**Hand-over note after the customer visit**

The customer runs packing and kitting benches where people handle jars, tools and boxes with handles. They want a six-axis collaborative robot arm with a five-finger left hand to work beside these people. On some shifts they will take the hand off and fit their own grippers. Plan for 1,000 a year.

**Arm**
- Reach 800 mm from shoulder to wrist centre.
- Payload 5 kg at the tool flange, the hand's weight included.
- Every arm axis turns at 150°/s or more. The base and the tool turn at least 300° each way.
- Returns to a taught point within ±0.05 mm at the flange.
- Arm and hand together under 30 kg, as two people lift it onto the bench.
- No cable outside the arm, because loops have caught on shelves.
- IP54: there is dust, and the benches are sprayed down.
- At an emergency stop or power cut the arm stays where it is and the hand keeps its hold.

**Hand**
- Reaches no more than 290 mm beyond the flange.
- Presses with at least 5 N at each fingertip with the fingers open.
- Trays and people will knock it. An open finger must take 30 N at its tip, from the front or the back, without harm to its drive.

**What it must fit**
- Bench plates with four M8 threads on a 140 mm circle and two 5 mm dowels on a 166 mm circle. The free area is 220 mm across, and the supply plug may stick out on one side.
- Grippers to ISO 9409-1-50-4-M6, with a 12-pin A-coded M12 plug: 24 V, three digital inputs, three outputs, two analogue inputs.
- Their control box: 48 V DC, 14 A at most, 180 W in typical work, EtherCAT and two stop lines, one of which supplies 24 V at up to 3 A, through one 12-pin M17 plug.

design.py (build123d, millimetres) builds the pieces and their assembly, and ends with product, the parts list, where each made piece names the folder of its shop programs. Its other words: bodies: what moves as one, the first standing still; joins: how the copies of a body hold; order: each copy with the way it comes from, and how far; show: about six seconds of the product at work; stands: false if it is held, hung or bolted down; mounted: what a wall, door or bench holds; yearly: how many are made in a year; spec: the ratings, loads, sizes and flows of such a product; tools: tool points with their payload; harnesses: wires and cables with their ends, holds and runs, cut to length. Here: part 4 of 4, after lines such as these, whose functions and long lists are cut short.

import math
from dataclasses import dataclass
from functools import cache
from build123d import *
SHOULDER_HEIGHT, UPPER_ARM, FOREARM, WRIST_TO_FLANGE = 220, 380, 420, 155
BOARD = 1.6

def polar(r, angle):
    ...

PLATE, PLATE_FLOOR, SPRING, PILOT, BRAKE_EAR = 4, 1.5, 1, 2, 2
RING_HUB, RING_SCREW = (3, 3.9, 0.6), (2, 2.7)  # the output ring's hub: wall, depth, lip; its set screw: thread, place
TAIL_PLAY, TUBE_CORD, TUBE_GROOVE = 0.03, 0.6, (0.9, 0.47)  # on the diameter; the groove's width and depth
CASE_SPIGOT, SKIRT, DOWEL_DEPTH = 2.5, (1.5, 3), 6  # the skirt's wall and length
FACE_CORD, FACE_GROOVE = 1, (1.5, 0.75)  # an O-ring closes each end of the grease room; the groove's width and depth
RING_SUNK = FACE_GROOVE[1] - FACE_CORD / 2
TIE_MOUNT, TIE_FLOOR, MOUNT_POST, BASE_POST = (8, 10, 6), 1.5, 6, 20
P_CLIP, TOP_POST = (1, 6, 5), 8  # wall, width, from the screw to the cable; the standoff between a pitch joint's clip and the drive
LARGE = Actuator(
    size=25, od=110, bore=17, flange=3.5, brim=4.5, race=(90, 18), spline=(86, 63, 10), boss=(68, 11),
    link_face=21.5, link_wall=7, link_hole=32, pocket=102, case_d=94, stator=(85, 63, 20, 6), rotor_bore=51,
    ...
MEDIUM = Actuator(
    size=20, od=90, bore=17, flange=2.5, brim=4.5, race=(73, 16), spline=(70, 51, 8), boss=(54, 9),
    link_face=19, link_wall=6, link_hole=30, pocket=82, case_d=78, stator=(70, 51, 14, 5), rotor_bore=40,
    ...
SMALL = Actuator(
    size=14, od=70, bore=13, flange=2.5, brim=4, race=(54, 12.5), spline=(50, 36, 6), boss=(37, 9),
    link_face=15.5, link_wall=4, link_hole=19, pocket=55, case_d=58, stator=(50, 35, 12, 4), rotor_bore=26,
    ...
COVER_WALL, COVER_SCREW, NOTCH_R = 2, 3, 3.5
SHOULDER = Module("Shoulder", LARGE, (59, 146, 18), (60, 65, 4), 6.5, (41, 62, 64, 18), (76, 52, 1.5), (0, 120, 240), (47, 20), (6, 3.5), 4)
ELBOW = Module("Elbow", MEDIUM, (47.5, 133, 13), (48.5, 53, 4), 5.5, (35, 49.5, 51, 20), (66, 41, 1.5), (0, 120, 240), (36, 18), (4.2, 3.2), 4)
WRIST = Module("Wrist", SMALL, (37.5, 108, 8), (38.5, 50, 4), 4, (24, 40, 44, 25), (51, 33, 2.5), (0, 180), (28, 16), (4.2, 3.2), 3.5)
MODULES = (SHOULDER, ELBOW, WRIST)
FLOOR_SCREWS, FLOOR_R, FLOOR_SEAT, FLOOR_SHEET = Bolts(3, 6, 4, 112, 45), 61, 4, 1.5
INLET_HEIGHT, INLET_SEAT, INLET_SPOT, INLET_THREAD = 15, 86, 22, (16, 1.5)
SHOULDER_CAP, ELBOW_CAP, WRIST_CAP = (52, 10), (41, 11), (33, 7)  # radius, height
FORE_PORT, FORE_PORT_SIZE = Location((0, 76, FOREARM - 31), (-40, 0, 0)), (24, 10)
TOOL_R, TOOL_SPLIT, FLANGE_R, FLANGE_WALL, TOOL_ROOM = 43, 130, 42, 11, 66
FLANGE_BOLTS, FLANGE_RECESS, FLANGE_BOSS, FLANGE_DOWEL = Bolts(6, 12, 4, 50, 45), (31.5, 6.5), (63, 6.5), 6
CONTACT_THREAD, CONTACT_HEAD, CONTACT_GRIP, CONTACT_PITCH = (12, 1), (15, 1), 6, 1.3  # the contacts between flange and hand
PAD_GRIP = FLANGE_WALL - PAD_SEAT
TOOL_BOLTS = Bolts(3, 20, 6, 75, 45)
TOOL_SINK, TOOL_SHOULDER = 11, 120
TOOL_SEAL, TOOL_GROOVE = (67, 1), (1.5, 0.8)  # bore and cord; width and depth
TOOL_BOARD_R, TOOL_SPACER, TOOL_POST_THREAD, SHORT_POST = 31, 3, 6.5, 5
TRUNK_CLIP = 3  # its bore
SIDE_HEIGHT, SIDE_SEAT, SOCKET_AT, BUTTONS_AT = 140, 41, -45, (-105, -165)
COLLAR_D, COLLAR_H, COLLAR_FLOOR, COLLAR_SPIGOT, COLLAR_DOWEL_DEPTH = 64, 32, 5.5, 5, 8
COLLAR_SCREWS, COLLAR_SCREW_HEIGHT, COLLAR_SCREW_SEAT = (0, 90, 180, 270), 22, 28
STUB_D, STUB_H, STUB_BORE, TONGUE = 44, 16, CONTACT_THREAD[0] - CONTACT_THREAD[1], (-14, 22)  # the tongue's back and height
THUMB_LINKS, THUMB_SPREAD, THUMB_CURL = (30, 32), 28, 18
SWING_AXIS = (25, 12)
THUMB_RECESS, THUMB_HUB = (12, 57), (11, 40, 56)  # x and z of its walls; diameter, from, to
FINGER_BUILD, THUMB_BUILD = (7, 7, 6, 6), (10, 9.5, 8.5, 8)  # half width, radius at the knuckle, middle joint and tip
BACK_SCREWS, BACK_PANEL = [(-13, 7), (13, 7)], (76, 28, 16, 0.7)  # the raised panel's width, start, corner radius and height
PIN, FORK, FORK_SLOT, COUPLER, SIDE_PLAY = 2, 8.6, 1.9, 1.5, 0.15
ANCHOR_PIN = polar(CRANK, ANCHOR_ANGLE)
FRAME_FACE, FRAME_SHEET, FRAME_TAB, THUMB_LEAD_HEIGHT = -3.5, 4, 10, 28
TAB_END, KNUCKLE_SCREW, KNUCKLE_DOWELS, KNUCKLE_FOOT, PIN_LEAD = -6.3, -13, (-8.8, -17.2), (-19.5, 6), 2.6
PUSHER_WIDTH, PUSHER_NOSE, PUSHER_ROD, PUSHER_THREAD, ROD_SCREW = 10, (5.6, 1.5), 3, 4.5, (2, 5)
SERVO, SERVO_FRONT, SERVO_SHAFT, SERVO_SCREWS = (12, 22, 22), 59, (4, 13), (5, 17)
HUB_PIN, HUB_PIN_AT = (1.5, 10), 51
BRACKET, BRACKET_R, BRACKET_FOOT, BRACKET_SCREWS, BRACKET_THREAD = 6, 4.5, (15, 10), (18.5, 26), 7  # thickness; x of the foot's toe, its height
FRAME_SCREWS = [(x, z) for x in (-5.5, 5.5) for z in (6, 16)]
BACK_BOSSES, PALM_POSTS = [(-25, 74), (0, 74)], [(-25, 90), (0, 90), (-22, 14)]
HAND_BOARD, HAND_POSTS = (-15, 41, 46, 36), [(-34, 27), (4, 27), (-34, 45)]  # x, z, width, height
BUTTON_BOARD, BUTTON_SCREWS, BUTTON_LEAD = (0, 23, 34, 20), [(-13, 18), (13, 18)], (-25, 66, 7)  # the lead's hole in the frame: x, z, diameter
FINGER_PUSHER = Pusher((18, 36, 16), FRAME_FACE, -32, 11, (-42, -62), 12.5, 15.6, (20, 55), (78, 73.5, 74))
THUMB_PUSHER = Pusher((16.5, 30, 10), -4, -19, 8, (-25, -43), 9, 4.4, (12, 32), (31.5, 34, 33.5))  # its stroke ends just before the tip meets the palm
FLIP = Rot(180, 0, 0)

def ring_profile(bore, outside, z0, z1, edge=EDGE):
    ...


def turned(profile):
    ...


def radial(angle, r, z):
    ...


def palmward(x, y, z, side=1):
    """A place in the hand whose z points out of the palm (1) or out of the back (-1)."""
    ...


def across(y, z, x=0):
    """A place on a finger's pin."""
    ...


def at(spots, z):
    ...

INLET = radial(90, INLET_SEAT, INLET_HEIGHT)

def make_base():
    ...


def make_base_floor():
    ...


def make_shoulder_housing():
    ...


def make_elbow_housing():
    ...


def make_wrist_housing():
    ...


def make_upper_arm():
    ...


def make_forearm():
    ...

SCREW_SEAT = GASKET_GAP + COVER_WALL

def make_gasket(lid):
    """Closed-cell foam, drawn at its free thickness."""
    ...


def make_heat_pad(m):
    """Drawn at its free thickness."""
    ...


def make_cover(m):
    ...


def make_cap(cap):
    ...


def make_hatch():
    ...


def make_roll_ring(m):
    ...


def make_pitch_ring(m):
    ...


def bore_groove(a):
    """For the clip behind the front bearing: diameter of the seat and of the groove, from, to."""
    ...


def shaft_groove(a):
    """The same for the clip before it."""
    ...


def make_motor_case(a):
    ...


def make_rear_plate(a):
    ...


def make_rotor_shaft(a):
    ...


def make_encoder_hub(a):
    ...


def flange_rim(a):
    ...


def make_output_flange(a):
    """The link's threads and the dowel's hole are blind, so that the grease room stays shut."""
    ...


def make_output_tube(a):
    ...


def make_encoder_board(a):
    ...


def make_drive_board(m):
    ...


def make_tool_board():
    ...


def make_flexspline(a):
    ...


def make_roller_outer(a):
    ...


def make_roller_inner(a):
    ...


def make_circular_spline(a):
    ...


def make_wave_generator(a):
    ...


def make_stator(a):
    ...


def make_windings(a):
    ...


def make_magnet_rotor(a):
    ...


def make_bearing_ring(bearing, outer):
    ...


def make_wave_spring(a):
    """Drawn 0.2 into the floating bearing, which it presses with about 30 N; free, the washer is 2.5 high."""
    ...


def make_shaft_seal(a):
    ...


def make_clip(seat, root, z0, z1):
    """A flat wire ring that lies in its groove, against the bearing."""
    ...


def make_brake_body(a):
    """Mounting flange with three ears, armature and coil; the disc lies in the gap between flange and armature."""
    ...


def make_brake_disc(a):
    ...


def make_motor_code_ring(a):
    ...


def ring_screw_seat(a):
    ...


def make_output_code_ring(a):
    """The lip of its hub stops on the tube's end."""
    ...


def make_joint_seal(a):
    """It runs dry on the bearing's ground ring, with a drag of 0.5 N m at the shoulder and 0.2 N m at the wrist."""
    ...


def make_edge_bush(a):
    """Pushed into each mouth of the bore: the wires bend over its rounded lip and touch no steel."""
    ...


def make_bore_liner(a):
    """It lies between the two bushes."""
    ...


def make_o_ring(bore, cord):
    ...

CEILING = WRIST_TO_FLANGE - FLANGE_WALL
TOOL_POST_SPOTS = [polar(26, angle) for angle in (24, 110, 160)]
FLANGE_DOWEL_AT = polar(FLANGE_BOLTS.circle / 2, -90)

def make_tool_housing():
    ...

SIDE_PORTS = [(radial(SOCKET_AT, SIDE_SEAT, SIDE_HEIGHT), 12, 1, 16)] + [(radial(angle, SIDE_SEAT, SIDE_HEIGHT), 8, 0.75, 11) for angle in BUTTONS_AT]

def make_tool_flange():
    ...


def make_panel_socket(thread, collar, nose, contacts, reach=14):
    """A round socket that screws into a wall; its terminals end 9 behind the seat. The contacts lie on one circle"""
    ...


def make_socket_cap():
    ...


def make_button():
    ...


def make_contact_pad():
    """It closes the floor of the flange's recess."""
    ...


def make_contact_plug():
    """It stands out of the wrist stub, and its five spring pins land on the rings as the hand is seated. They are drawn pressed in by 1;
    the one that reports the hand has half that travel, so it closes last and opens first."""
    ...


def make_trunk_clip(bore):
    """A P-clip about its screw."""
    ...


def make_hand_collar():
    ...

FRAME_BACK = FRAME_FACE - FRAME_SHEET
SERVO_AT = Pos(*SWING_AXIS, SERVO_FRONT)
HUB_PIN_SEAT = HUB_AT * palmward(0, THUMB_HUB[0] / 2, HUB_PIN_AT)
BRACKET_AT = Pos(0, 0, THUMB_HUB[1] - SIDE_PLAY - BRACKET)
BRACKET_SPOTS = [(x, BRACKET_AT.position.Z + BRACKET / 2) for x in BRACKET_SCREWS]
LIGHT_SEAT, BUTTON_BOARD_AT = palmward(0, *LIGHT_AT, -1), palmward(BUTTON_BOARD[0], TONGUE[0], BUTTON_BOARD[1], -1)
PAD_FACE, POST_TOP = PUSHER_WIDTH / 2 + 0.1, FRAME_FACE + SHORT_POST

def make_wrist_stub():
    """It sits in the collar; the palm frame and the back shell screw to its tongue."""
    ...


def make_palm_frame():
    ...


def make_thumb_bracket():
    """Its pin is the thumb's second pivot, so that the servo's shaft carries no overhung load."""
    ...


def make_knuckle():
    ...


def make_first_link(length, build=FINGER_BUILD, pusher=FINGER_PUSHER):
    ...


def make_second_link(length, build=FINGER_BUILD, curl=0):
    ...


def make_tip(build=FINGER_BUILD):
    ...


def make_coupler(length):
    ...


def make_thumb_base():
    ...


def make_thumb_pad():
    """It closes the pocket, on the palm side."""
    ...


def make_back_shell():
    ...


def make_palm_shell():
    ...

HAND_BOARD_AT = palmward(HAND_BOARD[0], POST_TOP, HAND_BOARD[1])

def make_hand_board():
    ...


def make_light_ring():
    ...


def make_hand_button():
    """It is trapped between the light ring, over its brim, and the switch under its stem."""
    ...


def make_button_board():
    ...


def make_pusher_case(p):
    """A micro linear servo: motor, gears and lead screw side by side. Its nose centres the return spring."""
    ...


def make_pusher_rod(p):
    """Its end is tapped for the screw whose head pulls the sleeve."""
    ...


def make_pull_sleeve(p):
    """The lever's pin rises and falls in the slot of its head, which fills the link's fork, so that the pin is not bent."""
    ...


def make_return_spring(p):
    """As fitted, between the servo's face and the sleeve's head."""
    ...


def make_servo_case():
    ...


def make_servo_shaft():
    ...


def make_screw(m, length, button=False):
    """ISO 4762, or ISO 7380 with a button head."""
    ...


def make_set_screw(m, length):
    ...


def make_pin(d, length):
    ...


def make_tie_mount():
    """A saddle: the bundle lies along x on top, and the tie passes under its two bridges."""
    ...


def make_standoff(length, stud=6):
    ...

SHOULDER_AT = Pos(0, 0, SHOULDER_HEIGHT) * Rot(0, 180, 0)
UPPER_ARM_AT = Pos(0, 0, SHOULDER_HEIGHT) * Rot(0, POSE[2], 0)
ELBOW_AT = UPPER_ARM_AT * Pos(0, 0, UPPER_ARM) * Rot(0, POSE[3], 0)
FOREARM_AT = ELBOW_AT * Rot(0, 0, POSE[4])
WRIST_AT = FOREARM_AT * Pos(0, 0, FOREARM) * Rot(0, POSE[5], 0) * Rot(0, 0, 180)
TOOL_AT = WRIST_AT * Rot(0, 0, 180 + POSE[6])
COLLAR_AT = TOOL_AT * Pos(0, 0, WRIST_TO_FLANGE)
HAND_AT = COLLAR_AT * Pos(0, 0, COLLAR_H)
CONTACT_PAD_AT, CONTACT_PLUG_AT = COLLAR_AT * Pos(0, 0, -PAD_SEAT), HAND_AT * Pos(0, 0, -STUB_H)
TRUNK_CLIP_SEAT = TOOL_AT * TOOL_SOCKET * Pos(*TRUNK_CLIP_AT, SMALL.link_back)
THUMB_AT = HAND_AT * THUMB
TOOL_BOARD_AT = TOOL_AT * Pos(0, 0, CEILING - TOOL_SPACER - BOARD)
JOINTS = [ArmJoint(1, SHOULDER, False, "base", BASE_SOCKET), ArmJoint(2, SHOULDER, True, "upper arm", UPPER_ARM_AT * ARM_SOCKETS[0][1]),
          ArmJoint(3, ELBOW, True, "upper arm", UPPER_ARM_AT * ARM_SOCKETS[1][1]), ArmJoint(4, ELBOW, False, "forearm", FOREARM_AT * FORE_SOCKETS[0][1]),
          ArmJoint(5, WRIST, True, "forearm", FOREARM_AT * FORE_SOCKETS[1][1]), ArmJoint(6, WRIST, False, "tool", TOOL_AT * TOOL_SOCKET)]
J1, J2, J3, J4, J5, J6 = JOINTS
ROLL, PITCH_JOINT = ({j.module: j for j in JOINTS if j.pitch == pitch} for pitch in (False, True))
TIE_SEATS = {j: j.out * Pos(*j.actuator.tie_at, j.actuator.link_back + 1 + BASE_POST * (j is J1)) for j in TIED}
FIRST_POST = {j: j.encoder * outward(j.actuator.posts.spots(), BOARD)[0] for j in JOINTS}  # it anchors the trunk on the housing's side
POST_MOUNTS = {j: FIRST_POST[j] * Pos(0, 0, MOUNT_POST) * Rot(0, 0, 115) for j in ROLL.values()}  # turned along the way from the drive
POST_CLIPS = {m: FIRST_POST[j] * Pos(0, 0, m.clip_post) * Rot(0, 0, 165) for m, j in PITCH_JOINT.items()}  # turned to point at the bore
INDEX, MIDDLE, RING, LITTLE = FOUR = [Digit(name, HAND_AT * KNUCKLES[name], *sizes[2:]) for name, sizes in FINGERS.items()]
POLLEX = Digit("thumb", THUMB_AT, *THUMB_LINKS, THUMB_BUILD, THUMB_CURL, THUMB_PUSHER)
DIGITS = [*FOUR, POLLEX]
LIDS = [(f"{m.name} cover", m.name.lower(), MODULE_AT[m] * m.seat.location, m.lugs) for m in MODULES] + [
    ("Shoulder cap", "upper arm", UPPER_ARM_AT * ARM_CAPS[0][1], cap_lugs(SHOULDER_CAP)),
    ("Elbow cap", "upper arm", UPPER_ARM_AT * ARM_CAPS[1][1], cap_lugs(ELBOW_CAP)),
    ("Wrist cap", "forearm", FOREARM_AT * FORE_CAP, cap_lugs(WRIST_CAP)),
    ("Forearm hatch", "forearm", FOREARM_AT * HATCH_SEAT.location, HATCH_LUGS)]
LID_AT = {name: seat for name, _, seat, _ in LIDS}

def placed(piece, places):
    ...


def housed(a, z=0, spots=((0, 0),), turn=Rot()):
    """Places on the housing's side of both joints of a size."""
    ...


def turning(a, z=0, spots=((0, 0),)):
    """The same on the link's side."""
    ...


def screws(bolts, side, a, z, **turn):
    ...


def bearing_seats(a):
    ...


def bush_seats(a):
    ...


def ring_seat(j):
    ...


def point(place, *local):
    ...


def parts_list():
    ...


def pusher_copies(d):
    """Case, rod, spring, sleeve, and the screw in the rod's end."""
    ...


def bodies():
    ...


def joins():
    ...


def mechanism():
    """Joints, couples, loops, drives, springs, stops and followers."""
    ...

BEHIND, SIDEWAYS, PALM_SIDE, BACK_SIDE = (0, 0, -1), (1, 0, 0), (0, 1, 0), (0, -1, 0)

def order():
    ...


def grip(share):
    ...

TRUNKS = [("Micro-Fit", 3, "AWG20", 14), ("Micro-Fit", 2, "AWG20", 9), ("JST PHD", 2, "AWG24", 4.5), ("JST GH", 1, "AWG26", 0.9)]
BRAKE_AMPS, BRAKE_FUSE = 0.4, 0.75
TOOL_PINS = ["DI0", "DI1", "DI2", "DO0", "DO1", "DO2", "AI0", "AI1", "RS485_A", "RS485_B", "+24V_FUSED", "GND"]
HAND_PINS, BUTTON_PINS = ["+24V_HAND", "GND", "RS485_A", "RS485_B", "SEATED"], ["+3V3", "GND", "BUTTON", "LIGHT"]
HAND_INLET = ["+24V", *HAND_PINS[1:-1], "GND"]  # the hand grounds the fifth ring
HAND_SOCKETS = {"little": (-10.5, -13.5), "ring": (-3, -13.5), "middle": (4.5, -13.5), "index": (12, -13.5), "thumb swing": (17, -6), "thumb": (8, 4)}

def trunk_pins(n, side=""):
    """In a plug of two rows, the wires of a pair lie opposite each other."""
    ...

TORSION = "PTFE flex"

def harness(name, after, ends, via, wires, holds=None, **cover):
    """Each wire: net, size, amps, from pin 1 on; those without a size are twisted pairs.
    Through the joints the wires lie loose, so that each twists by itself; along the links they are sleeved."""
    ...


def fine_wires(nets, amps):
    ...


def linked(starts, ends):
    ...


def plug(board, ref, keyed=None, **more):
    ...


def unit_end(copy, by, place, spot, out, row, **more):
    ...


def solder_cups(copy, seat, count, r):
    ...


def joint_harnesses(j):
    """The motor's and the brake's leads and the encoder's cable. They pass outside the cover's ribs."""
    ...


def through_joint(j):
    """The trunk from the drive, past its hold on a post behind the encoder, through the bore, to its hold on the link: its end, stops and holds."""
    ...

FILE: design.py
def trunks():
    ends, stops, holds = zip(*map(through_joint, JOINTS))
    beam = [point(UPPER_ARM_AT, 0, y, z) for y, z in ((-96, 110), (-90, 190), (-84, 270))]
    fore = [point(FOREARM_AT, 0, y, z) for y, z in ((61, 262), (67, 340))] + [point(FOREARM_AT * FORE_PORT, -4, 0, 0)]
    slack = [point(TOOL_AT, *polar(29.5, angle), TOOL_SPLIT + 3.5) for angle in (160, 130, 100)]  # so that the flange can be held off to plug it
    routes = [("Base trunk", "@Shoulder", [solder_cups("Base socket-1", INLET, len(trunk_pins(0)), 5), ends[0]], stops[0][::-1], holds[0]),
              ("Upper arm trunk", J3.copies("Link screw")[0], ends[1:3], stops[1] + beam + stops[2][::-1], holds[1] | holds[2]),
              ("Forearm trunk", J5.copies("Link screw")[0], ends[3:5], stops[3] + fore + stops[4][::-1], holds[3] | holds[4]),
              ("Tool trunk", J6.copies("Link screw", SMALL.link_bolts.count)[0], [ends[5], plug("Tool board-1", "J1")], stops[5] + slack, holds[5])]
    for n, ((name, after, pair, via, held), (_, pairs, size, amps)) in enumerate(zip(routes, TRUNKS)):
        supply = f"{size} {TORSION}", round(amps / pairs, 2)
        sizes = {"+48V": supply, "GND": supply, "+24V": (f"AWG24 {TORSION}", round(2 * BRAKE_AMPS * (len(MODULES) - n), 1)), "STO": (f"AWG26 {TORSION}", 0.02)}
        wires = [(net, *sizes.get(pin, (None, 0.02))) for pin, net in zip(trunk_pins(n), linked(trunk_pins(n, "OUT_"), trunk_pins(n, "IN_")))]
        yield harness(name, after, pair, ["a", *via, "b"], wires, held)


def tool_harnesses():
    """The leads pass the gaps in the tool board and plug into its open side."""
    board, fitted, below = "Tool board-1", "Tool board screw-1", lambda r, angle, depth: point(TOOL_BOARD_AT, *polar(r, angle), -depth)
    lead = lambda copy, port: unit_end(copy, "lead", TOOL_AT * port[0], (0, 0, -9), BEHIND, PALM_SIDE)
    yield harness("Tool socket", fitted, [lead("Tool socket-1", SIDE_PORTS[0]), plug(board, "J3", fitted_in_place=True)],
                  ["a", below(20, SOCKET_AT, 3), "b"], fine_wires(TOOL_PINS, 0.6))
    for k, (port, angle) in enumerate(zip(SIDE_PORTS[1:], BUTTONS_AT)):
        yield harness(f"Button {k + 1}", fitted, [lead(f"Teach button-{k + 1}", port), plug(board, f"J{4 + k}", "by length", fitted_in_place=True)],
                      ["a", below(23, angle + 15, 4), "b"], fine_wires([f"BUTTON{k}", "GND"], 0.02))
    pad = unit_end("Contact pad-1", "lead", CONTACT_PAD_AT, (0, 0, -PAD_GRIP), BEHIND, SIDEWAYS)
    yield harness("Flange contacts", fitted, [pad, plug(board, "J2", fitted_in_place=True)], ["a", "b"], fine_wires(HAND_PINS, 0.95))

def hand_harnesses():
    board, fitted, inside = "Hand board-1", "Button board screw-1", lambda *spots: [point(HAND_AT, *p) for p in spots]
    pins = unit_end("Contact plug-1", "lead", CONTACT_PLUG_AT, (0, 0, CONTACT_GRIP), (0, 0, 1), SIDEWAYS)
    yield harness("Hand contacts", fitted, [pins, plug(board, "J1")], ["a", *inside((0, 0, 0), (-4, 3, 12)), "b"], fine_wires(HAND_INLET, 0.95))
    x, z, _ = BUTTON_LEAD
    yield harness("Hand button", fitted, [plug(board, "J8"), plug("Button board-1", "J1")],
                  ["a", *inside((x, FRAME_FACE - FRAME_SHEET / 2, z), (x, FRAME_BACK - 4, z - 10), (-11, FRAME_BACK - 4, 41)), "b"], fine_wires(BUTTON_PINS, 0.02), cover="sleeve")
    over = {"little": [(-32, 17.5, 57)], "ring": [(-14, 18.5, 61)], "middle": [(7, 18, 68), (-4, 16, 60)],
            "index": [(36, 16.8, 76), (32, 16, 85), (22, 16, 85), (12, 17.5, 79), (2, 17, 70), (-1, 15, 60)],
            "thumb swing": [(9, 13, 61), (4, 14, 53)], "thumb": [(*SWING_AXIS, 26), (THUMB_RECESS[0], 8, THUMB_LEAD_HEIGHT), (-1, 14.5, 35)]}
    leads = {d.name: unit_end(pusher_copies(d)[0], "lead", d.place, d.pusher.lead, PALM_SIDE, SIDEWAYS) for d in DIGITS}
    leads["thumb swing"] = unit_end("Swing servo case-1", "lead", HAND_AT * SERVO_AT, (-SERVO[0] / 2, 0, 3), (-1, 0, 0), PALM_SIDE)
    for k, name in enumerate(HAND_SOCKETS):
        yield harness(f"{name.capitalize()} servo", "Boss screw-1", [leads[name], plug(board, f"J{k + 2}", "by a numbered sleeve")],
                      ["a", *inside(*over[name]), "b"], fine_wires(["+8V", "GND", f"SERVO{k}"], 0.5))


if __name__ == "__main__":
    assembly = Compound(children=[
        Pos() * make_base(),  # Base-1
        Pos(0, 0, FLOOR_SEAT - FLOOR_SHEET) * make_base_floor(),  # Base floor-1
        *placed(make_screw(3, 6, True), [p * FLIP for p in at(FLOOR_SCREWS.spots(), FLOOR_SEAT - FLOOR_SHEET)]),  # Floor screw
        INLET * make_panel_socket(INLET_THREAD[0], 20, 17, len(trunk_pins(0))),  # Base socket-1
        UPPER_ARM_AT * make_upper_arm(),  # Upper arm-1
        FOREARM_AT * make_forearm(),  # Forearm-1
        TIE_SEATS[J1] * Pos(0, 0, -BASE_POST) * make_standoff(BASE_POST),  # Base post-1
        *placed(make_tie_mount(), TIE_SEATS.values()),  # Tie mount
        *placed(make_screw(3, 6, True), [seat * Pos(0, 0, TIE_FLOOR) for seat in TIE_SEATS.values()]),  # Tie screw
        *placed(make_screw(3, 6, True), [j.encoder * p for j in ROLL.values() for p in at(j.actuator.posts.spots()[1:], BOARD)]),  # Encoder screw
        *placed(make_standoff(MOUNT_POST), [FIRST_POST[j] for j in POST_MOUNTS]),  # Mount post
        *placed(make_tie_mount(), POST_MOUNTS.values()),  # Post mount
        *placed(make_screw(3, 6, True), [seat * Pos(0, 0, TIE_FLOOR) for seat in POST_MOUNTS.values()]),  # Post mount screw
        *placed(make_standoff(TOP_POST), [seat * Pos(0, 0, 2 * P_CLIP[0]) for seat in POST_CLIPS.values()]),  # Top post
        *placed(make_screw(3, 6, True), [j.last_board * p for j in PITCH_JOINT.values() for p in at(j.actuator.posts.spots(), BOARD)]),  # Drive screw
        LID_AT["Forearm hatch"] * make_hatch(),  # Forearm hatch-1
        *placed(make_screw(COVER_SCREW, 8, True), [seat * p for _, _, seat, lugs in LIDS for p in at(lugs, SCREW_SEAT)]),  # Cover screw
        LID_AT["Shoulder cover"] * make_gasket("Shoulder cover"),  # Shoulder cover gasket-1
        LID_AT["Elbow cover"] * make_gasket("Elbow cover"),  # Elbow cover gasket-1
        LID_AT["Wrist cover"] * make_gasket("Wrist cover"),  # Wrist cover gasket-1
        LID_AT["Shoulder cap"] * make_gasket("Shoulder cap"),  # Shoulder cap gasket-1
        LID_AT["Elbow cap"] * make_gasket("Elbow cap"),  # Elbow cap gasket-1
        LID_AT["Wrist cap"] * make_gasket("Wrist cap"),  # Wrist cap gasket-1
        LID_AT["Forearm hatch"] * make_gasket("Forearm hatch"),  # Forearm hatch gasket-1

        SHOULDER_AT * make_shoulder_housing(),  # Shoulder housing-1
        LID_AT["Shoulder cover"] * make_cover(SHOULDER),  # Shoulder cover-1
        *placed(make_heat_pad(SHOULDER), [LID_AT["Shoulder cover"] * tip for tip in SHOULDER.ribs]),  # Shoulder heat pad
        LID_AT["Shoulder cap"] * make_cap(SHOULDER_CAP),  # Shoulder cap-1
        ring_seat(ROLL[SHOULDER]) * make_roll_ring(SHOULDER),  # Shoulder roll ring-1
        ring_seat(PITCH_JOINT[SHOULDER]) * make_pitch_ring(SHOULDER),  # Shoulder pitch ring-1
        PITCH_JOINT[SHOULDER].last_board * make_drive_board(SHOULDER),  # Shoulder drive board-1
        *placed(make_standoff(SHOULDER.board[1]), [PITCH_JOINT[SHOULDER].encoder * p for p in at(LARGE.posts.spots()[1:], BOARD)]),  # Shoulder drive post
        FIRST_POST[PITCH_JOINT[SHOULDER]] * make_standoff(SHOULDER.clip_post),  # Shoulder clip post-1
        POST_CLIPS[SHOULDER] * make_trunk_clip(SHOULDER.clip),  # Shoulder trunk clip-1
        *placed(make_motor_case(LARGE), housed(LARGE)),  # Motor case 25
        *placed(make_rear_plate(LARGE), housed(LARGE)),  # Rear plate 25
        *placed(make_rotor_shaft(LARGE), housed(LARGE)),  # Rotor shaft 25
        *placed(make_stator(LARGE), housed(LARGE)),  # Stator 25
        *placed(make_windings(LARGE), housed(LARGE)),  # Windings 25
        *placed(make_magnet_rotor(LARGE), housed(LARGE)),  # Magnet rotor 25
        *placed(make_wave_spring(LARGE), housed(LARGE)),  # Wave spring 25
        *placed(make_shaft_seal(LARGE), housed(LARGE)),  # Shaft seal 25
        *placed(make_clip(*bore_groove(LARGE)), housed(LARGE)),  # Bore clip 25
        *placed(make_clip(*shaft_groove(LARGE)), housed(LARGE)),  # Shaft clip 25
        *placed(make_encoder_hub(LARGE), housed(LARGE)),  # Encoder hub 25
        *placed(make_bearing_ring(LARGE.tail, True), housed(LARGE, LARGE.tail_bearing)),  # Tail bearing outer ring 25
        *placed(make_bearing_ring(LARGE.tail, False), turning(LARGE, LARGE.tail_bearing)),  # Tail bearing inner ring 25
        *placed(make_brake_body(LARGE), housed(LARGE)),  # Brake body 25
        *placed(make_brake_disc(LARGE), housed(LARGE)),  # Brake disc 25
        *placed(make_motor_code_ring(LARGE), housed(LARGE)),  # Motor code ring 25
        *placed(make_flexspline(LARGE), housed(LARGE)),  # Flexspline 25
        *placed(make_roller_outer(LARGE), housed(LARGE)),  # Crossed roller outer ring 25
        *placed(make_wave_generator(LARGE), housed(LARGE)),  # Wave generator 25
        *placed(make_roller_inner(LARGE), turning(LARGE)),  # Crossed roller inner ring 25
        *placed(make_circular_spline(LARGE), turning(LARGE)),  # Circular spline 25
        *placed(make_output_flange(LARGE), turning(LARGE)),  # Output flange 25
        *placed(make_output_tube(LARGE), turning(LARGE)),  # Output tube 25
        *placed(make_output_code_ring(LARGE), turning(LARGE)),  # Output code ring 25
        *placed(make_set_screw(RING_SCREW[0], RING_HUB[0]), [p * ring_screw_seat(LARGE) for p in turning(LARGE)]),  # Ring screw 25
        *placed(make_bearing_ring(LARGE.bearing, True), bearing_seats(LARGE)),  # Bearing outer ring 25
        *placed(make_bearing_ring(LARGE.bearing, False), bearing_seats(LARGE)),  # Bearing inner ring 25
        *placed(make_joint_seal(LARGE), turning(LARGE)),  # Joint seal 25
        *placed(make_o_ring(LARGE.case_seal, FACE_CORD), housed(LARGE, LARGE.flange - RING_SUNK)),  # Case seal 25
        *placed(make_o_ring(LARGE.output_seal, FACE_CORD), turning(LARGE, LARGE.spline_front + RING_SUNK)),  # Output seal 25
        *placed(make_o_ring(LARGE.tube_seal, TUBE_CORD), turning(LARGE, LARGE.tail_middle)),  # Tube seal 25
        *placed(make_edge_bush(LARGE), bush_seats(LARGE)),  # Edge bush 25
        *placed(make_bore_liner(LARGE), turning(LARGE)),  # Bore liner 25
        *placed(make_pin(LARGE.dowel, 10), turning(LARGE, LARGE.output - DOWEL_DEPTH, [LARGE.dowel_at])),  # Link dowel 25
        *placed(make_encoder_board(LARGE), housed(LARGE, LARGE.encoder, turn=FLIP)),  # Encoder board 25
        *placed(make_standoff(LARGE.post), housed(LARGE, LARGE.plate_rear - BRAKE_EAR, LARGE.posts.spots(), FLIP)),  # Encoder post 25
        *screws(LARGE.plate_bolts, housed, LARGE, LARGE.plate_rear, turn=FLIP),  # Plate screw 25
        *screws(LARGE.flange_bolts, housed, LARGE, LARGE.race_front),  # Flange screw 25
        *screws(LARGE.spline_bolts, turning, LARGE, LARGE.spline_front + flange_rim(LARGE)),  # Spline screw 25
        *screws(LARGE.link_bolts, turning, LARGE, LARGE.link_back),  # Link screw 25

        ELBOW_AT * make_elbow_housing(),  # Elbow housing-1
        LID_AT["Elbow cover"] * make_cover(ELBOW),  # Elbow cover-1
        *placed(make_heat_pad(ELBOW), [LID_AT["Elbow cover"] * tip for tip in ELBOW.ribs]),  # Elbow heat pad
        LID_AT["Elbow cap"] * make_cap(ELBOW_CAP),  # Elbow cap-1
        ring_seat(ROLL[ELBOW]) * make_roll_ring(ELBOW),  # Elbow roll ring-1
        ring_seat(PITCH_JOINT[ELBOW]) * make_pitch_ring(ELBOW),  # Elbow pitch ring-1
        PITCH_JOINT[ELBOW].last_board * make_drive_board(ELBOW),  # Elbow drive board-1
        *placed(make_standoff(ELBOW.board[1]), [PITCH_JOINT[ELBOW].encoder * p for p in at(MEDIUM.posts.spots()[1:], BOARD)]),  # Elbow drive post
        FIRST_POST[PITCH_JOINT[ELBOW]] * make_standoff(ELBOW.clip_post),  # Elbow clip post-1
        POST_CLIPS[ELBOW] * make_trunk_clip(ELBOW.clip),  # Elbow trunk clip-1
        *placed(make_motor_case(MEDIUM), housed(MEDIUM)),  # Motor case 20
        *placed(make_rear_plate(MEDIUM), housed(MEDIUM)),  # Rear plate 20
        *placed(make_rotor_shaft(MEDIUM), housed(MEDIUM)),  # Rotor shaft 20
        *placed(make_stator(MEDIUM), housed(MEDIUM)),  # Stator 20
        *placed(make_windings(MEDIUM), housed(MEDIUM)),  # Windings 20
        *placed(make_magnet_rotor(MEDIUM), housed(MEDIUM)),  # Magnet rotor 20
        *placed(make_wave_spring(MEDIUM), housed(MEDIUM)),  # Wave spring 20
        *placed(make_shaft_seal(MEDIUM), housed(MEDIUM)),  # Shaft seal 20
        *placed(make_clip(*bore_groove(MEDIUM)), housed(MEDIUM)),  # Bore clip 20
        *placed(make_clip(*shaft_groove(MEDIUM)), housed(MEDIUM)),  # Shaft clip 20
        *placed(make_encoder_hub(MEDIUM), housed(MEDIUM)),  # Encoder hub 20
        *placed(make_bearing_ring(MEDIUM.tail, True), housed(MEDIUM, MEDIUM.tail_bearing)),  # Tail bearing outer ring 20
        *placed(make_bearing_ring(MEDIUM.tail, False), turning(MEDIUM, MEDIUM.tail_bearing)),  # Tail bearing inner ring 20
        *placed(make_brake_body(MEDIUM), housed(MEDIUM)),  # Brake body 20
        *placed(make_brake_disc(MEDIUM), housed(MEDIUM)),  # Brake disc 20
        *placed(make_motor_code_ring(MEDIUM), housed(MEDIUM)),  # Motor code ring 20
        *placed(make_flexspline(MEDIUM), housed(MEDIUM)),  # Flexspline 20
        *placed(make_roller_outer(MEDIUM), housed(MEDIUM)),  # Crossed roller outer ring 20
        *placed(make_wave_generator(MEDIUM), housed(MEDIUM)),  # Wave generator 20
        *placed(make_roller_inner(MEDIUM), turning(MEDIUM)),  # Crossed roller inner ring 20
        *placed(make_circular_spline(MEDIUM), turning(MEDIUM)),  # Circular spline 20
        *placed(make_output_flange(MEDIUM), turning(MEDIUM)),  # Output flange 20
        *placed(make_output_tube(MEDIUM), turning(MEDIUM)),  # Output tube 20
        *placed(make_output_code_ring(MEDIUM), turning(MEDIUM)),  # Output code ring 20
        *placed(make_set_screw(RING_SCREW[0], RING_HUB[0]), [p * ring_screw_seat(MEDIUM) for p in turning(MEDIUM)]),  # Ring screw 20
        *placed(make_bearing_ring(MEDIUM.bearing, True), bearing_seats(MEDIUM)),  # Bearing outer ring 20
        *placed(make_bearing_ring(MEDIUM.bearing, False), bearing_seats(MEDIUM)),  # Bearing inner ring 20
        *placed(make_joint_seal(MEDIUM), turning(MEDIUM)),  # Joint seal 20
        *placed(make_o_ring(MEDIUM.case_seal, FACE_CORD), housed(MEDIUM, MEDIUM.flange - RING_SUNK)),  # Case seal 20
        *placed(make_o_ring(MEDIUM.output_seal, FACE_CORD), turning(MEDIUM, MEDIUM.spline_front + RING_SUNK)),  # Output seal 20
        *placed(make_o_ring(MEDIUM.tube_seal, TUBE_CORD), turning(MEDIUM, MEDIUM.tail_middle)),  # Tube seal 20
        *placed(make_edge_bush(MEDIUM), bush_seats(MEDIUM)),  # Edge bush 20
        *placed(make_bore_liner(MEDIUM), turning(MEDIUM)),  # Bore liner 20
        *placed(make_pin(MEDIUM.dowel, 10), turning(MEDIUM, MEDIUM.output - DOWEL_DEPTH, [MEDIUM.dowel_at])),  # Link dowel 20
        *placed(make_encoder_board(MEDIUM), housed(MEDIUM, MEDIUM.encoder, turn=FLIP)),  # Encoder board 20
        *placed(make_standoff(MEDIUM.post), housed(MEDIUM, MEDIUM.plate_rear - BRAKE_EAR, MEDIUM.posts.spots(), FLIP)),  # Encoder post 20
        *screws(MEDIUM.plate_bolts, housed, MEDIUM, MEDIUM.plate_rear, turn=FLIP),  # Plate screw 20
        *screws(MEDIUM.flange_bolts, housed, MEDIUM, MEDIUM.race_front),  # Flange screw 20
        *screws(MEDIUM.spline_bolts, turning, MEDIUM, MEDIUM.spline_front + flange_rim(MEDIUM)),  # Spline screw 20
        *screws(MEDIUM.link_bolts, turning, MEDIUM, MEDIUM.link_back),  # Link screw 20

        WRIST_AT * make_wrist_housing(),  # Wrist housing-1
        LID_AT["Wrist cover"] * make_cover(WRIST),  # Wrist cover-1
        *placed(make_heat_pad(WRIST), [LID_AT["Wrist cover"] * tip for tip in WRIST.ribs]),  # Wrist heat pad
        LID_AT["Wrist cap"] * make_cap(WRIST_CAP),  # Wrist cap-1
        ring_seat(ROLL[WRIST]) * make_roll_ring(WRIST),  # Wrist roll ring-1
        ring_seat(PITCH_JOINT[WRIST]) * make_pitch_ring(WRIST),  # Wrist pitch ring-1
        PITCH_JOINT[WRIST].last_board * make_drive_board(WRIST),  # Wrist drive board-1
        *placed(make_standoff(WRIST.board[1]), [PITCH_JOINT[WRIST].encoder * p for p in at(SMALL.posts.spots()[1:], BOARD)]),  # Wrist drive post
        FIRST_POST[PITCH_JOINT[WRIST]] * make_standoff(WRIST.clip_post),  # Wrist clip post-1
        POST_CLIPS[WRIST] * make_trunk_clip(WRIST.clip),  # Wrist trunk clip-1
        *placed(make_motor_case(SMALL), housed(SMALL)),  # Motor case 14
        *placed(make_rear_plate(SMALL), housed(SMALL)),  # Rear plate 14
        *placed(make_rotor_shaft(SMALL), housed(SMALL)),  # Rotor shaft 14
        *placed(make_stator(SMALL), housed(SMALL)),  # Stator 14
        *placed(make_windings(SMALL), housed(SMALL)),  # Windings 14
        *placed(make_magnet_rotor(SMALL), housed(SMALL)),  # Magnet rotor 14
        *placed(make_wave_spring(SMALL), housed(SMALL)),  # Wave spring 14
        *placed(make_shaft_seal(SMALL), housed(SMALL)),  # Shaft seal 14
        *placed(make_clip(*bore_groove(SMALL)), housed(SMALL)),  # Bore clip 14
        *placed(make_clip(*shaft_groove(SMALL)), housed(SMALL)),  # Shaft clip 14
        *placed(make_encoder_hub(SMALL), housed(SMALL)),  # Encoder hub 14
        *placed(make_bearing_ring(SMALL.tail, True), housed(SMALL, SMALL.tail_bearing)),  # Tail bearing outer ring 14
        *placed(make_bearing_ring(SMALL.tail, False), turning(SMALL, SMALL.tail_bearing)),  # Tail bearing inner ring 14
        *placed(make_brake_body(SMALL), housed(SMALL)),  # Brake body 14
        *placed(make_brake_disc(SMALL), housed(SMALL)),  # Brake disc 14
        *placed(make_motor_code_ring(SMALL), housed(SMALL)),  # Motor code ring 14
        *placed(make_flexspline(SMALL), housed(SMALL)),  # Flexspline 14
        *placed(make_roller_outer(SMALL), housed(SMALL)),  # Crossed roller outer ring 14
        *placed(make_wave_generator(SMALL), housed(SMALL)),  # Wave generator 14
        *placed(make_roller_inner(SMALL), turning(SMALL)),  # Crossed roller inner ring 14
        *placed(make_circular_spline(SMALL), turning(SMALL)),  # Circular spline 14
        *placed(make_output_flange(SMALL), turning(SMALL)),  # Output flange 14
        *placed(make_output_tube(SMALL), turning(SMALL)),  # Output tube 14
        *placed(make_output_code_ring(SMALL), turning(SMALL)),  # Output code ring 14
        *placed(make_set_screw(RING_SCREW[0], RING_HUB[0]), [p * ring_screw_seat(SMALL) for p in turning(SMALL)]),  # Ring screw 14
        *placed(make_bearing_ring(SMALL.bearing, True), bearing_seats(SMALL)),  # Bearing outer ring 14
        *placed(make_bearing_ring(SMALL.bearing, False), bearing_seats(SMALL)),  # Bearing inner ring 14
        *placed(make_joint_seal(SMALL), turning(SMALL)),  # Joint seal 14
        *placed(make_o_ring(SMALL.case_seal, FACE_CORD), housed(SMALL, SMALL.flange - RING_SUNK)),  # Case seal 14
        *placed(make_o_ring(SMALL.output_seal, FACE_CORD), turning(SMALL, SMALL.spline_front + RING_SUNK)),  # Output seal 14
        *placed(make_o_ring(SMALL.tube_seal, TUBE_CORD), turning(SMALL, SMALL.tail_middle)),  # Tube seal 14
        *placed(make_edge_bush(SMALL), bush_seats(SMALL)),  # Edge bush 14
        *placed(make_bore_liner(SMALL), turning(SMALL)),  # Bore liner 14
        *placed(make_pin(SMALL.dowel, 10), turning(SMALL, SMALL.output - DOWEL_DEPTH, [SMALL.dowel_at])),  # Link dowel 14
        *placed(make_encoder_board(SMALL), housed(SMALL, SMALL.encoder, turn=FLIP)),  # Encoder board 14
        *placed(make_standoff(SMALL.post), housed(SMALL, SMALL.plate_rear - BRAKE_EAR, SMALL.posts.spots(), FLIP)),  # Encoder post 14
        *screws(SMALL.plate_bolts, housed, SMALL, SMALL.plate_rear, turn=FLIP),  # Plate screw 14
        *screws(SMALL.flange_bolts, housed, SMALL, SMALL.race_front),  # Flange screw 14
        *screws(SMALL.spline_bolts, turning, SMALL, SMALL.spline_front + flange_rim(SMALL)),  # Spline screw 14
        *screws(SMALL.link_bolts, turning, SMALL, SMALL.link_back),  # Link screw 14

        TOOL_AT * make_tool_housing(),  # Tool housing-1
        TOOL_AT * Pos(0, 0, TOOL_SPLIT - TOOL_GROOVE[1] + TOOL_SEAL[1] / 2) * make_o_ring(*TOOL_SEAL),  # Tool seal-1
        TOOL_AT * make_tool_flange(),  # Tool flange-1
        *placed(make_screw(TOOL_BOLTS.m, TOOL_BOLTS.length), [TOOL_AT * p for p in at(TOOL_BOLTS.spots(), WRIST_TO_FLANGE - TOOL_SINK)]),  # Tool screw
        TOOL_BOARD_AT * make_tool_board(),  # Tool board-1
        *placed(turned(ring_profile(3.2, 6, 0, TOOL_SPACER, 0)), [TOOL_AT * p * FLIP for p in at(TOOL_POST_SPOTS, CEILING)]),  # Tool post
        *placed(make_screw(3, 10, True), [TOOL_BOARD_AT * p * FLIP for p in at(TOOL_POST_SPOTS, 0)]),  # Tool board screw
        TOOL_AT * SIDE_PORTS[0][0] * make_panel_socket(SIDE_PORTS[0][1], 15, 12, 12),  # Tool socket-1
        TOOL_AT * SIDE_PORTS[0][0] * make_socket_cap(),  # Socket cap-1
        *placed(make_button(), [TOOL_AT * port[0] for port in SIDE_PORTS[1:]]),  # Teach button
        COLLAR_AT * make_hand_collar(),  # Hand collar-1
        CONTACT_PAD_AT * make_contact_pad(),  # Contact pad-1
        TRUNK_CLIP_SEAT * make_trunk_clip(TRUNK_CLIP),  # Trunk clip-1
        TRUNK_CLIP_SEAT * Pos(0, 0, 2 * P_CLIP[0]) * make_screw(3, 6, True),  # Clip screw-1
        *placed(make_pin(FLANGE_DOWEL, 12), [COLLAR_AT * Pos(*FLANGE_DOWEL_AT, -5)]),  # Collar dowel
        *placed(make_screw(FLANGE_BOLTS.m, FLANGE_BOLTS.length), [COLLAR_AT * p for p in at(FLANGE_BOLTS.spots(), COLLAR_FLOOR)]),  # Collar bolt
        *placed(make_screw(3, 12), [COLLAR_AT * radial(a, COLLAR_SCREW_SEAT, COLLAR_SCREW_HEIGHT) for a in COLLAR_SCREWS]),  # Collar screw

        HAND_AT * make_wrist_stub(),  # Wrist stub-1
        CONTACT_PLUG_AT * make_contact_plug(),  # Contact plug-1
        HAND_AT * palmward(0, FRAME_FACE, 0, -1) * make_palm_frame(),  # Palm frame-1
        *placed(make_screw(3, 10), [HAND_AT * palmward(x, FRAME_FACE, z) for x, z in FRAME_SCREWS]),  # Frame screw
        HAND_AT * make_back_shell(),  # Back shell-1
        HAND_AT * make_palm_shell(),  # Palm shell-1
        HAND_AT * LIGHT_SEAT * make_light_ring(),  # Light ring-1
        HAND_AT * LIGHT_SEAT * make_hand_button(),  # Hand button-1
        HAND_AT * BUTTON_BOARD_AT * make_button_board(),  # Button board-1
        *placed(make_screw(2, 6), [HAND_AT * palmward(x, TONGUE[0] - BOARD, z, -1) for x, z in BUTTON_SCREWS]),  # Button board screw
        *placed(make_screw(3, 6, True), [HAND_AT * palmward(x, TONGUE[0] - 2, z, -1) for x, z in BACK_SCREWS]),  # Back screw
        *placed(make_screw(2, 10), [HAND_AT * palmward(x, FRAME_FACE, z) for x, z in BACK_BOSSES]),  # Boss screw
        *placed(make_screw(3, 6, True), [HAND_AT * palmward(x, POST_TOP + 2, z) for x, z in PALM_POSTS]),  # Palm screw
        *placed(make_standoff(SHORT_POST, 3), [HAND_AT * palmward(x, FRAME_FACE, z) for x, z in PALM_POSTS + HAND_POSTS]),  # Hand post
        HAND_AT * HAND_BOARD_AT * make_hand_board(),  # Hand board-1
        *placed(make_screw(3, 5, True), [HAND_AT * palmward(x, POST_TOP + BOARD, z) for x, z in HAND_POSTS]),  # Hand board screw
        HAND_AT * SERVO_AT * make_servo_case(),  # Swing servo case-1
        HAND_AT * SERVO_AT * make_servo_shaft(),  # Swing servo shaft-1
        *placed(make_screw(2, 8), [HAND_AT * palmward(SWING_AXIS[0], FRAME_BACK, SERVO_FRONT + z, -1) for z in SERVO_SCREWS]),  # Servo screw
        *placed(make_pusher_case(FINGER_PUSHER), [d.place for d in FOUR]),  # Pusher case
        *placed(make_pusher_rod(FINGER_PUSHER), [d.rod_at for d in FOUR]),  # Pusher rod
        *placed(make_pull_sleeve(FINGER_PUSHER), [d.rod_at for d in FOUR]),  # Pull sleeve
        *placed(make_return_spring(FINGER_PUSHER), [d.spring_at for d in FOUR]),  # Return spring
        THUMB_AT * make_pusher_case(THUMB_PUSHER),  # Thumb pusher case-1
        POLLEX.rod_at * make_pusher_rod(THUMB_PUSHER),  # Thumb pusher rod-1
        POLLEX.rod_at * make_pull_sleeve(THUMB_PUSHER),  # Thumb pull sleeve-1
        POLLEX.spring_at * make_return_spring(THUMB_PUSHER),  # Thumb return spring-1
        *placed(make_screw(*ROD_SCREW), [d.rod_at * Pos(0, 0, d.pusher.rod_end) for d in DIGITS]),  # Rod screw
        *placed(make_screw(2, 8), [d.place * palmward(*seat, -1) for d in DIGITS for seat in d.pusher.screw_seats]),  # Pusher screw
        *placed(make_knuckle(), [d.place for d in FOUR]),  # Knuckle
        *placed(make_screw(3, 10, True), [d.place * palmward(0, FRAME_BACK, KNUCKLE_SCREW, -1) for d in FOUR]),  # Knuckle screw
        *placed(make_pin(PIN, 8), [d.place * palmward(0, FRAME_BACK, z) for d in FOUR for z in KNUCKLE_DOWELS]),  # Knuckle dowel
        *placed(make_first_link(INDEX.first), [INDEX.place, LITTLE.place]),  # Short first link
        *placed(make_first_link(MIDDLE.first), [MIDDLE.place, RING.place]),  # Long first link
        *placed(make_coupler(INDEX.first), [INDEX.coupler_at, LITTLE.coupler_at]),  # Short coupler
        *placed(make_coupler(MIDDLE.first), [MIDDLE.coupler_at, RING.coupler_at]),  # Long coupler
        *placed(make_second_link(INDEX.second), [INDEX.second_at, MIDDLE.second_at]),  # Long second link
        RING.second_at * make_second_link(RING.second),  # Ring second link-1
        LITTLE.second_at * make_second_link(LITTLE.second),  # Little second link-1
        *placed(make_tip(), [d.tip_at for d in FOUR]),  # Finger tip
        *placed(make_pin(PIN, 14), [p for d in FOUR for p in d.pivots(14)]),  # Finger pin
        *placed(make_pin(PIN, 8), [d.place * across(*p, -4) for d in DIGITS for p in (ANCHOR_PIN, d.crank_pin)]),  # Coupler pin
        THUMB_AT * make_thumb_base(),  # Thumb base-1
        THUMB_AT * make_thumb_pad(),  # Thumb pad-1
        THUMB_AT * HUB_PIN_SEAT * Pos(0, 0, -(THUMB_HUB[0] + HUB_PIN[1]) / 2) * make_pin(*HUB_PIN),  # Hub pin-1
        HAND_AT * BRACKET_AT * make_thumb_bracket(),  # Thumb bracket-1
        HAND_AT * BRACKET_AT * Pos(*SWING_AXIS) * make_pin(SERVO_SHAFT[0], 2 * BRACKET),  # Swing pin-1
        *placed(make_screw(3, 10, True), [HAND_AT * palmward(x, FRAME_BACK, z, -1) for x, z in BRACKET_SPOTS]),  # Bracket screw
        THUMB_AT * make_first_link(POLLEX.first, THUMB_BUILD, THUMB_PUSHER),  # Thumb first link-1
        POLLEX.coupler_at * make_coupler(POLLEX.first),  # Thumb coupler-1
        POLLEX.second_at * make_second_link(POLLEX.second, THUMB_BUILD, THUMB_CURL),  # Thumb second link-1
        POLLEX.tip_at * make_tip(THUMB_BUILD),  # Thumb tip-1
        *placed(make_pin(PIN, 18), POLLEX.pivots(18)),  # Thumb pin
    ])

product = {
    "name": "Six-axis collaborative arm with five-finger hand",
    "yearly": 1000,
    "pieces": parts_list(),
    "bodies": bodies(),
    "joins": joins(),  # all screws in metal get thread locker; those of the reducers and links are of class 12.9
    **mechanism(),
    "order": order(),

    # Rails: 48 V, 14 A at the base socket from the control box, which has the mains, a 1 kW supply, a 16 A fuse and the braking resistor, and earths
    #   the base through the socket's shell. Each drive hands it on through a fuse (9 A to the elbow, 4.5 A to the wrist, 0.9 A to the tool board).
    #   Any one joint can give its rated torque at full speed; the path planner keeps their sum within each trunk's amps.
    #   24 V, 2.4 A for the brakes from the box's safety relay, behind 3 A; each brake has a 0.75 A fuse on its drive.
    #   5 V, 0.6 A and from it 3.3 V on each drive; 3.3 V, 24 V 1 A for the hand and 24 V 0.6 A for the socket from three converters on the tool board;
    #   8 V, 2.5 A from the hand board.
    # Motors, in A rms, rated and for the moment of peak torque: J1 and J2 (11, 16) on the shoulder drive, J3 and J4 (5.3, 9) on the elbow drive,
    #   J5 and J6 (2.4, 4.7) on the wrist drive, each on a bridge of six 100 V MOSFETs, by its "motor" leads.
    # Encoders and brakes: by each joint's "encoder" cable to the drive's SPI and brake switch; the "brake" lead plugs into the encoder board.
    #   Each drive counts its joints' turns and stores the count; the brakes keep it true while the arm is off.
    # Teach buttons and tool I/O: on the tool board. The hand: 24 V and RS-485 by the spring contacts in the flange's middle; its button and its
    #   six servos plug into the hand board, and five pull at once, since the thumb swings first.
    #   The rings in the flange are dead unless the hand is seated, STO is high and the tool's controller asks for them; it drops them on a short.
    # Stop: the button is on the pendant, and the safety relay drops both stop lines. Without the 24 V all six brakes close, in 20 ms on their clamps.
    #   The drives read the stop at once and hold the arm; 0.2 to 0.3 s later, by a timer on each line, the gate drivers' inputs are shut and the
    #   drivers sleep. STO also cuts the hand's 24 V, and its self-locking drives keep their grip. No processor and no motor can feed either line.
    #   The 48 V stays on its braking resistor. There is no fan.
    "harnesses": [*(wires for j in JOINTS for wires in joint_harnesses(j)), *trunks(), *tool_harnesses(), *hand_harnesses()],
    "tools": [{"on": "Tool flange-1", "at": point(COLLAR_AT), "payload_kg": 5}],
    "show": [{"move": {"J1": -35, "J2": -38, "J3": 32, "J4": 0, "J5": 72, "J6": -60, **grip(0.05)}, "seconds": 1.2},
             {"move": grip(0.65), "seconds": 0.9},
             {"move": {"J1": 40, "J2": -8, "J3": 62, "J4": 90, "J5": 185, "J6": 30}, "seconds": 1.4},
             {"move": {"J1": 125, "J2": -45, "J3": 42, "J4": 180, "J5": 130, "J6": 120}, "seconds": 1.4},
             {"move": grip(0.05), "seconds": 0.9},
             {"move": {**{j.name: 0 for j in JOINTS}, **grip(0)}, "seconds": 1.6}],
    "stands": False,
    "mounted": ["Base-1"],  # its machined foot closes on the mounting plate
    # Grams: the arm's 25 kg, and an estimated 0.7 kg of hand and collar. IP54 ends at the tool flange: the hand is open at its knuckles
    "spec": {"grams": 25700, "volts": 48, "watts": 180, "ip": 54,
             "loads": [{"on": "Tool flange-1", "newtons": 50, "way": [0, 0, -1], "at": point(COLLAR_AT)}],
             "mates": [["Tool flange-1", "PCD 50"], ["Base-1", "PCD 140"]]},
}
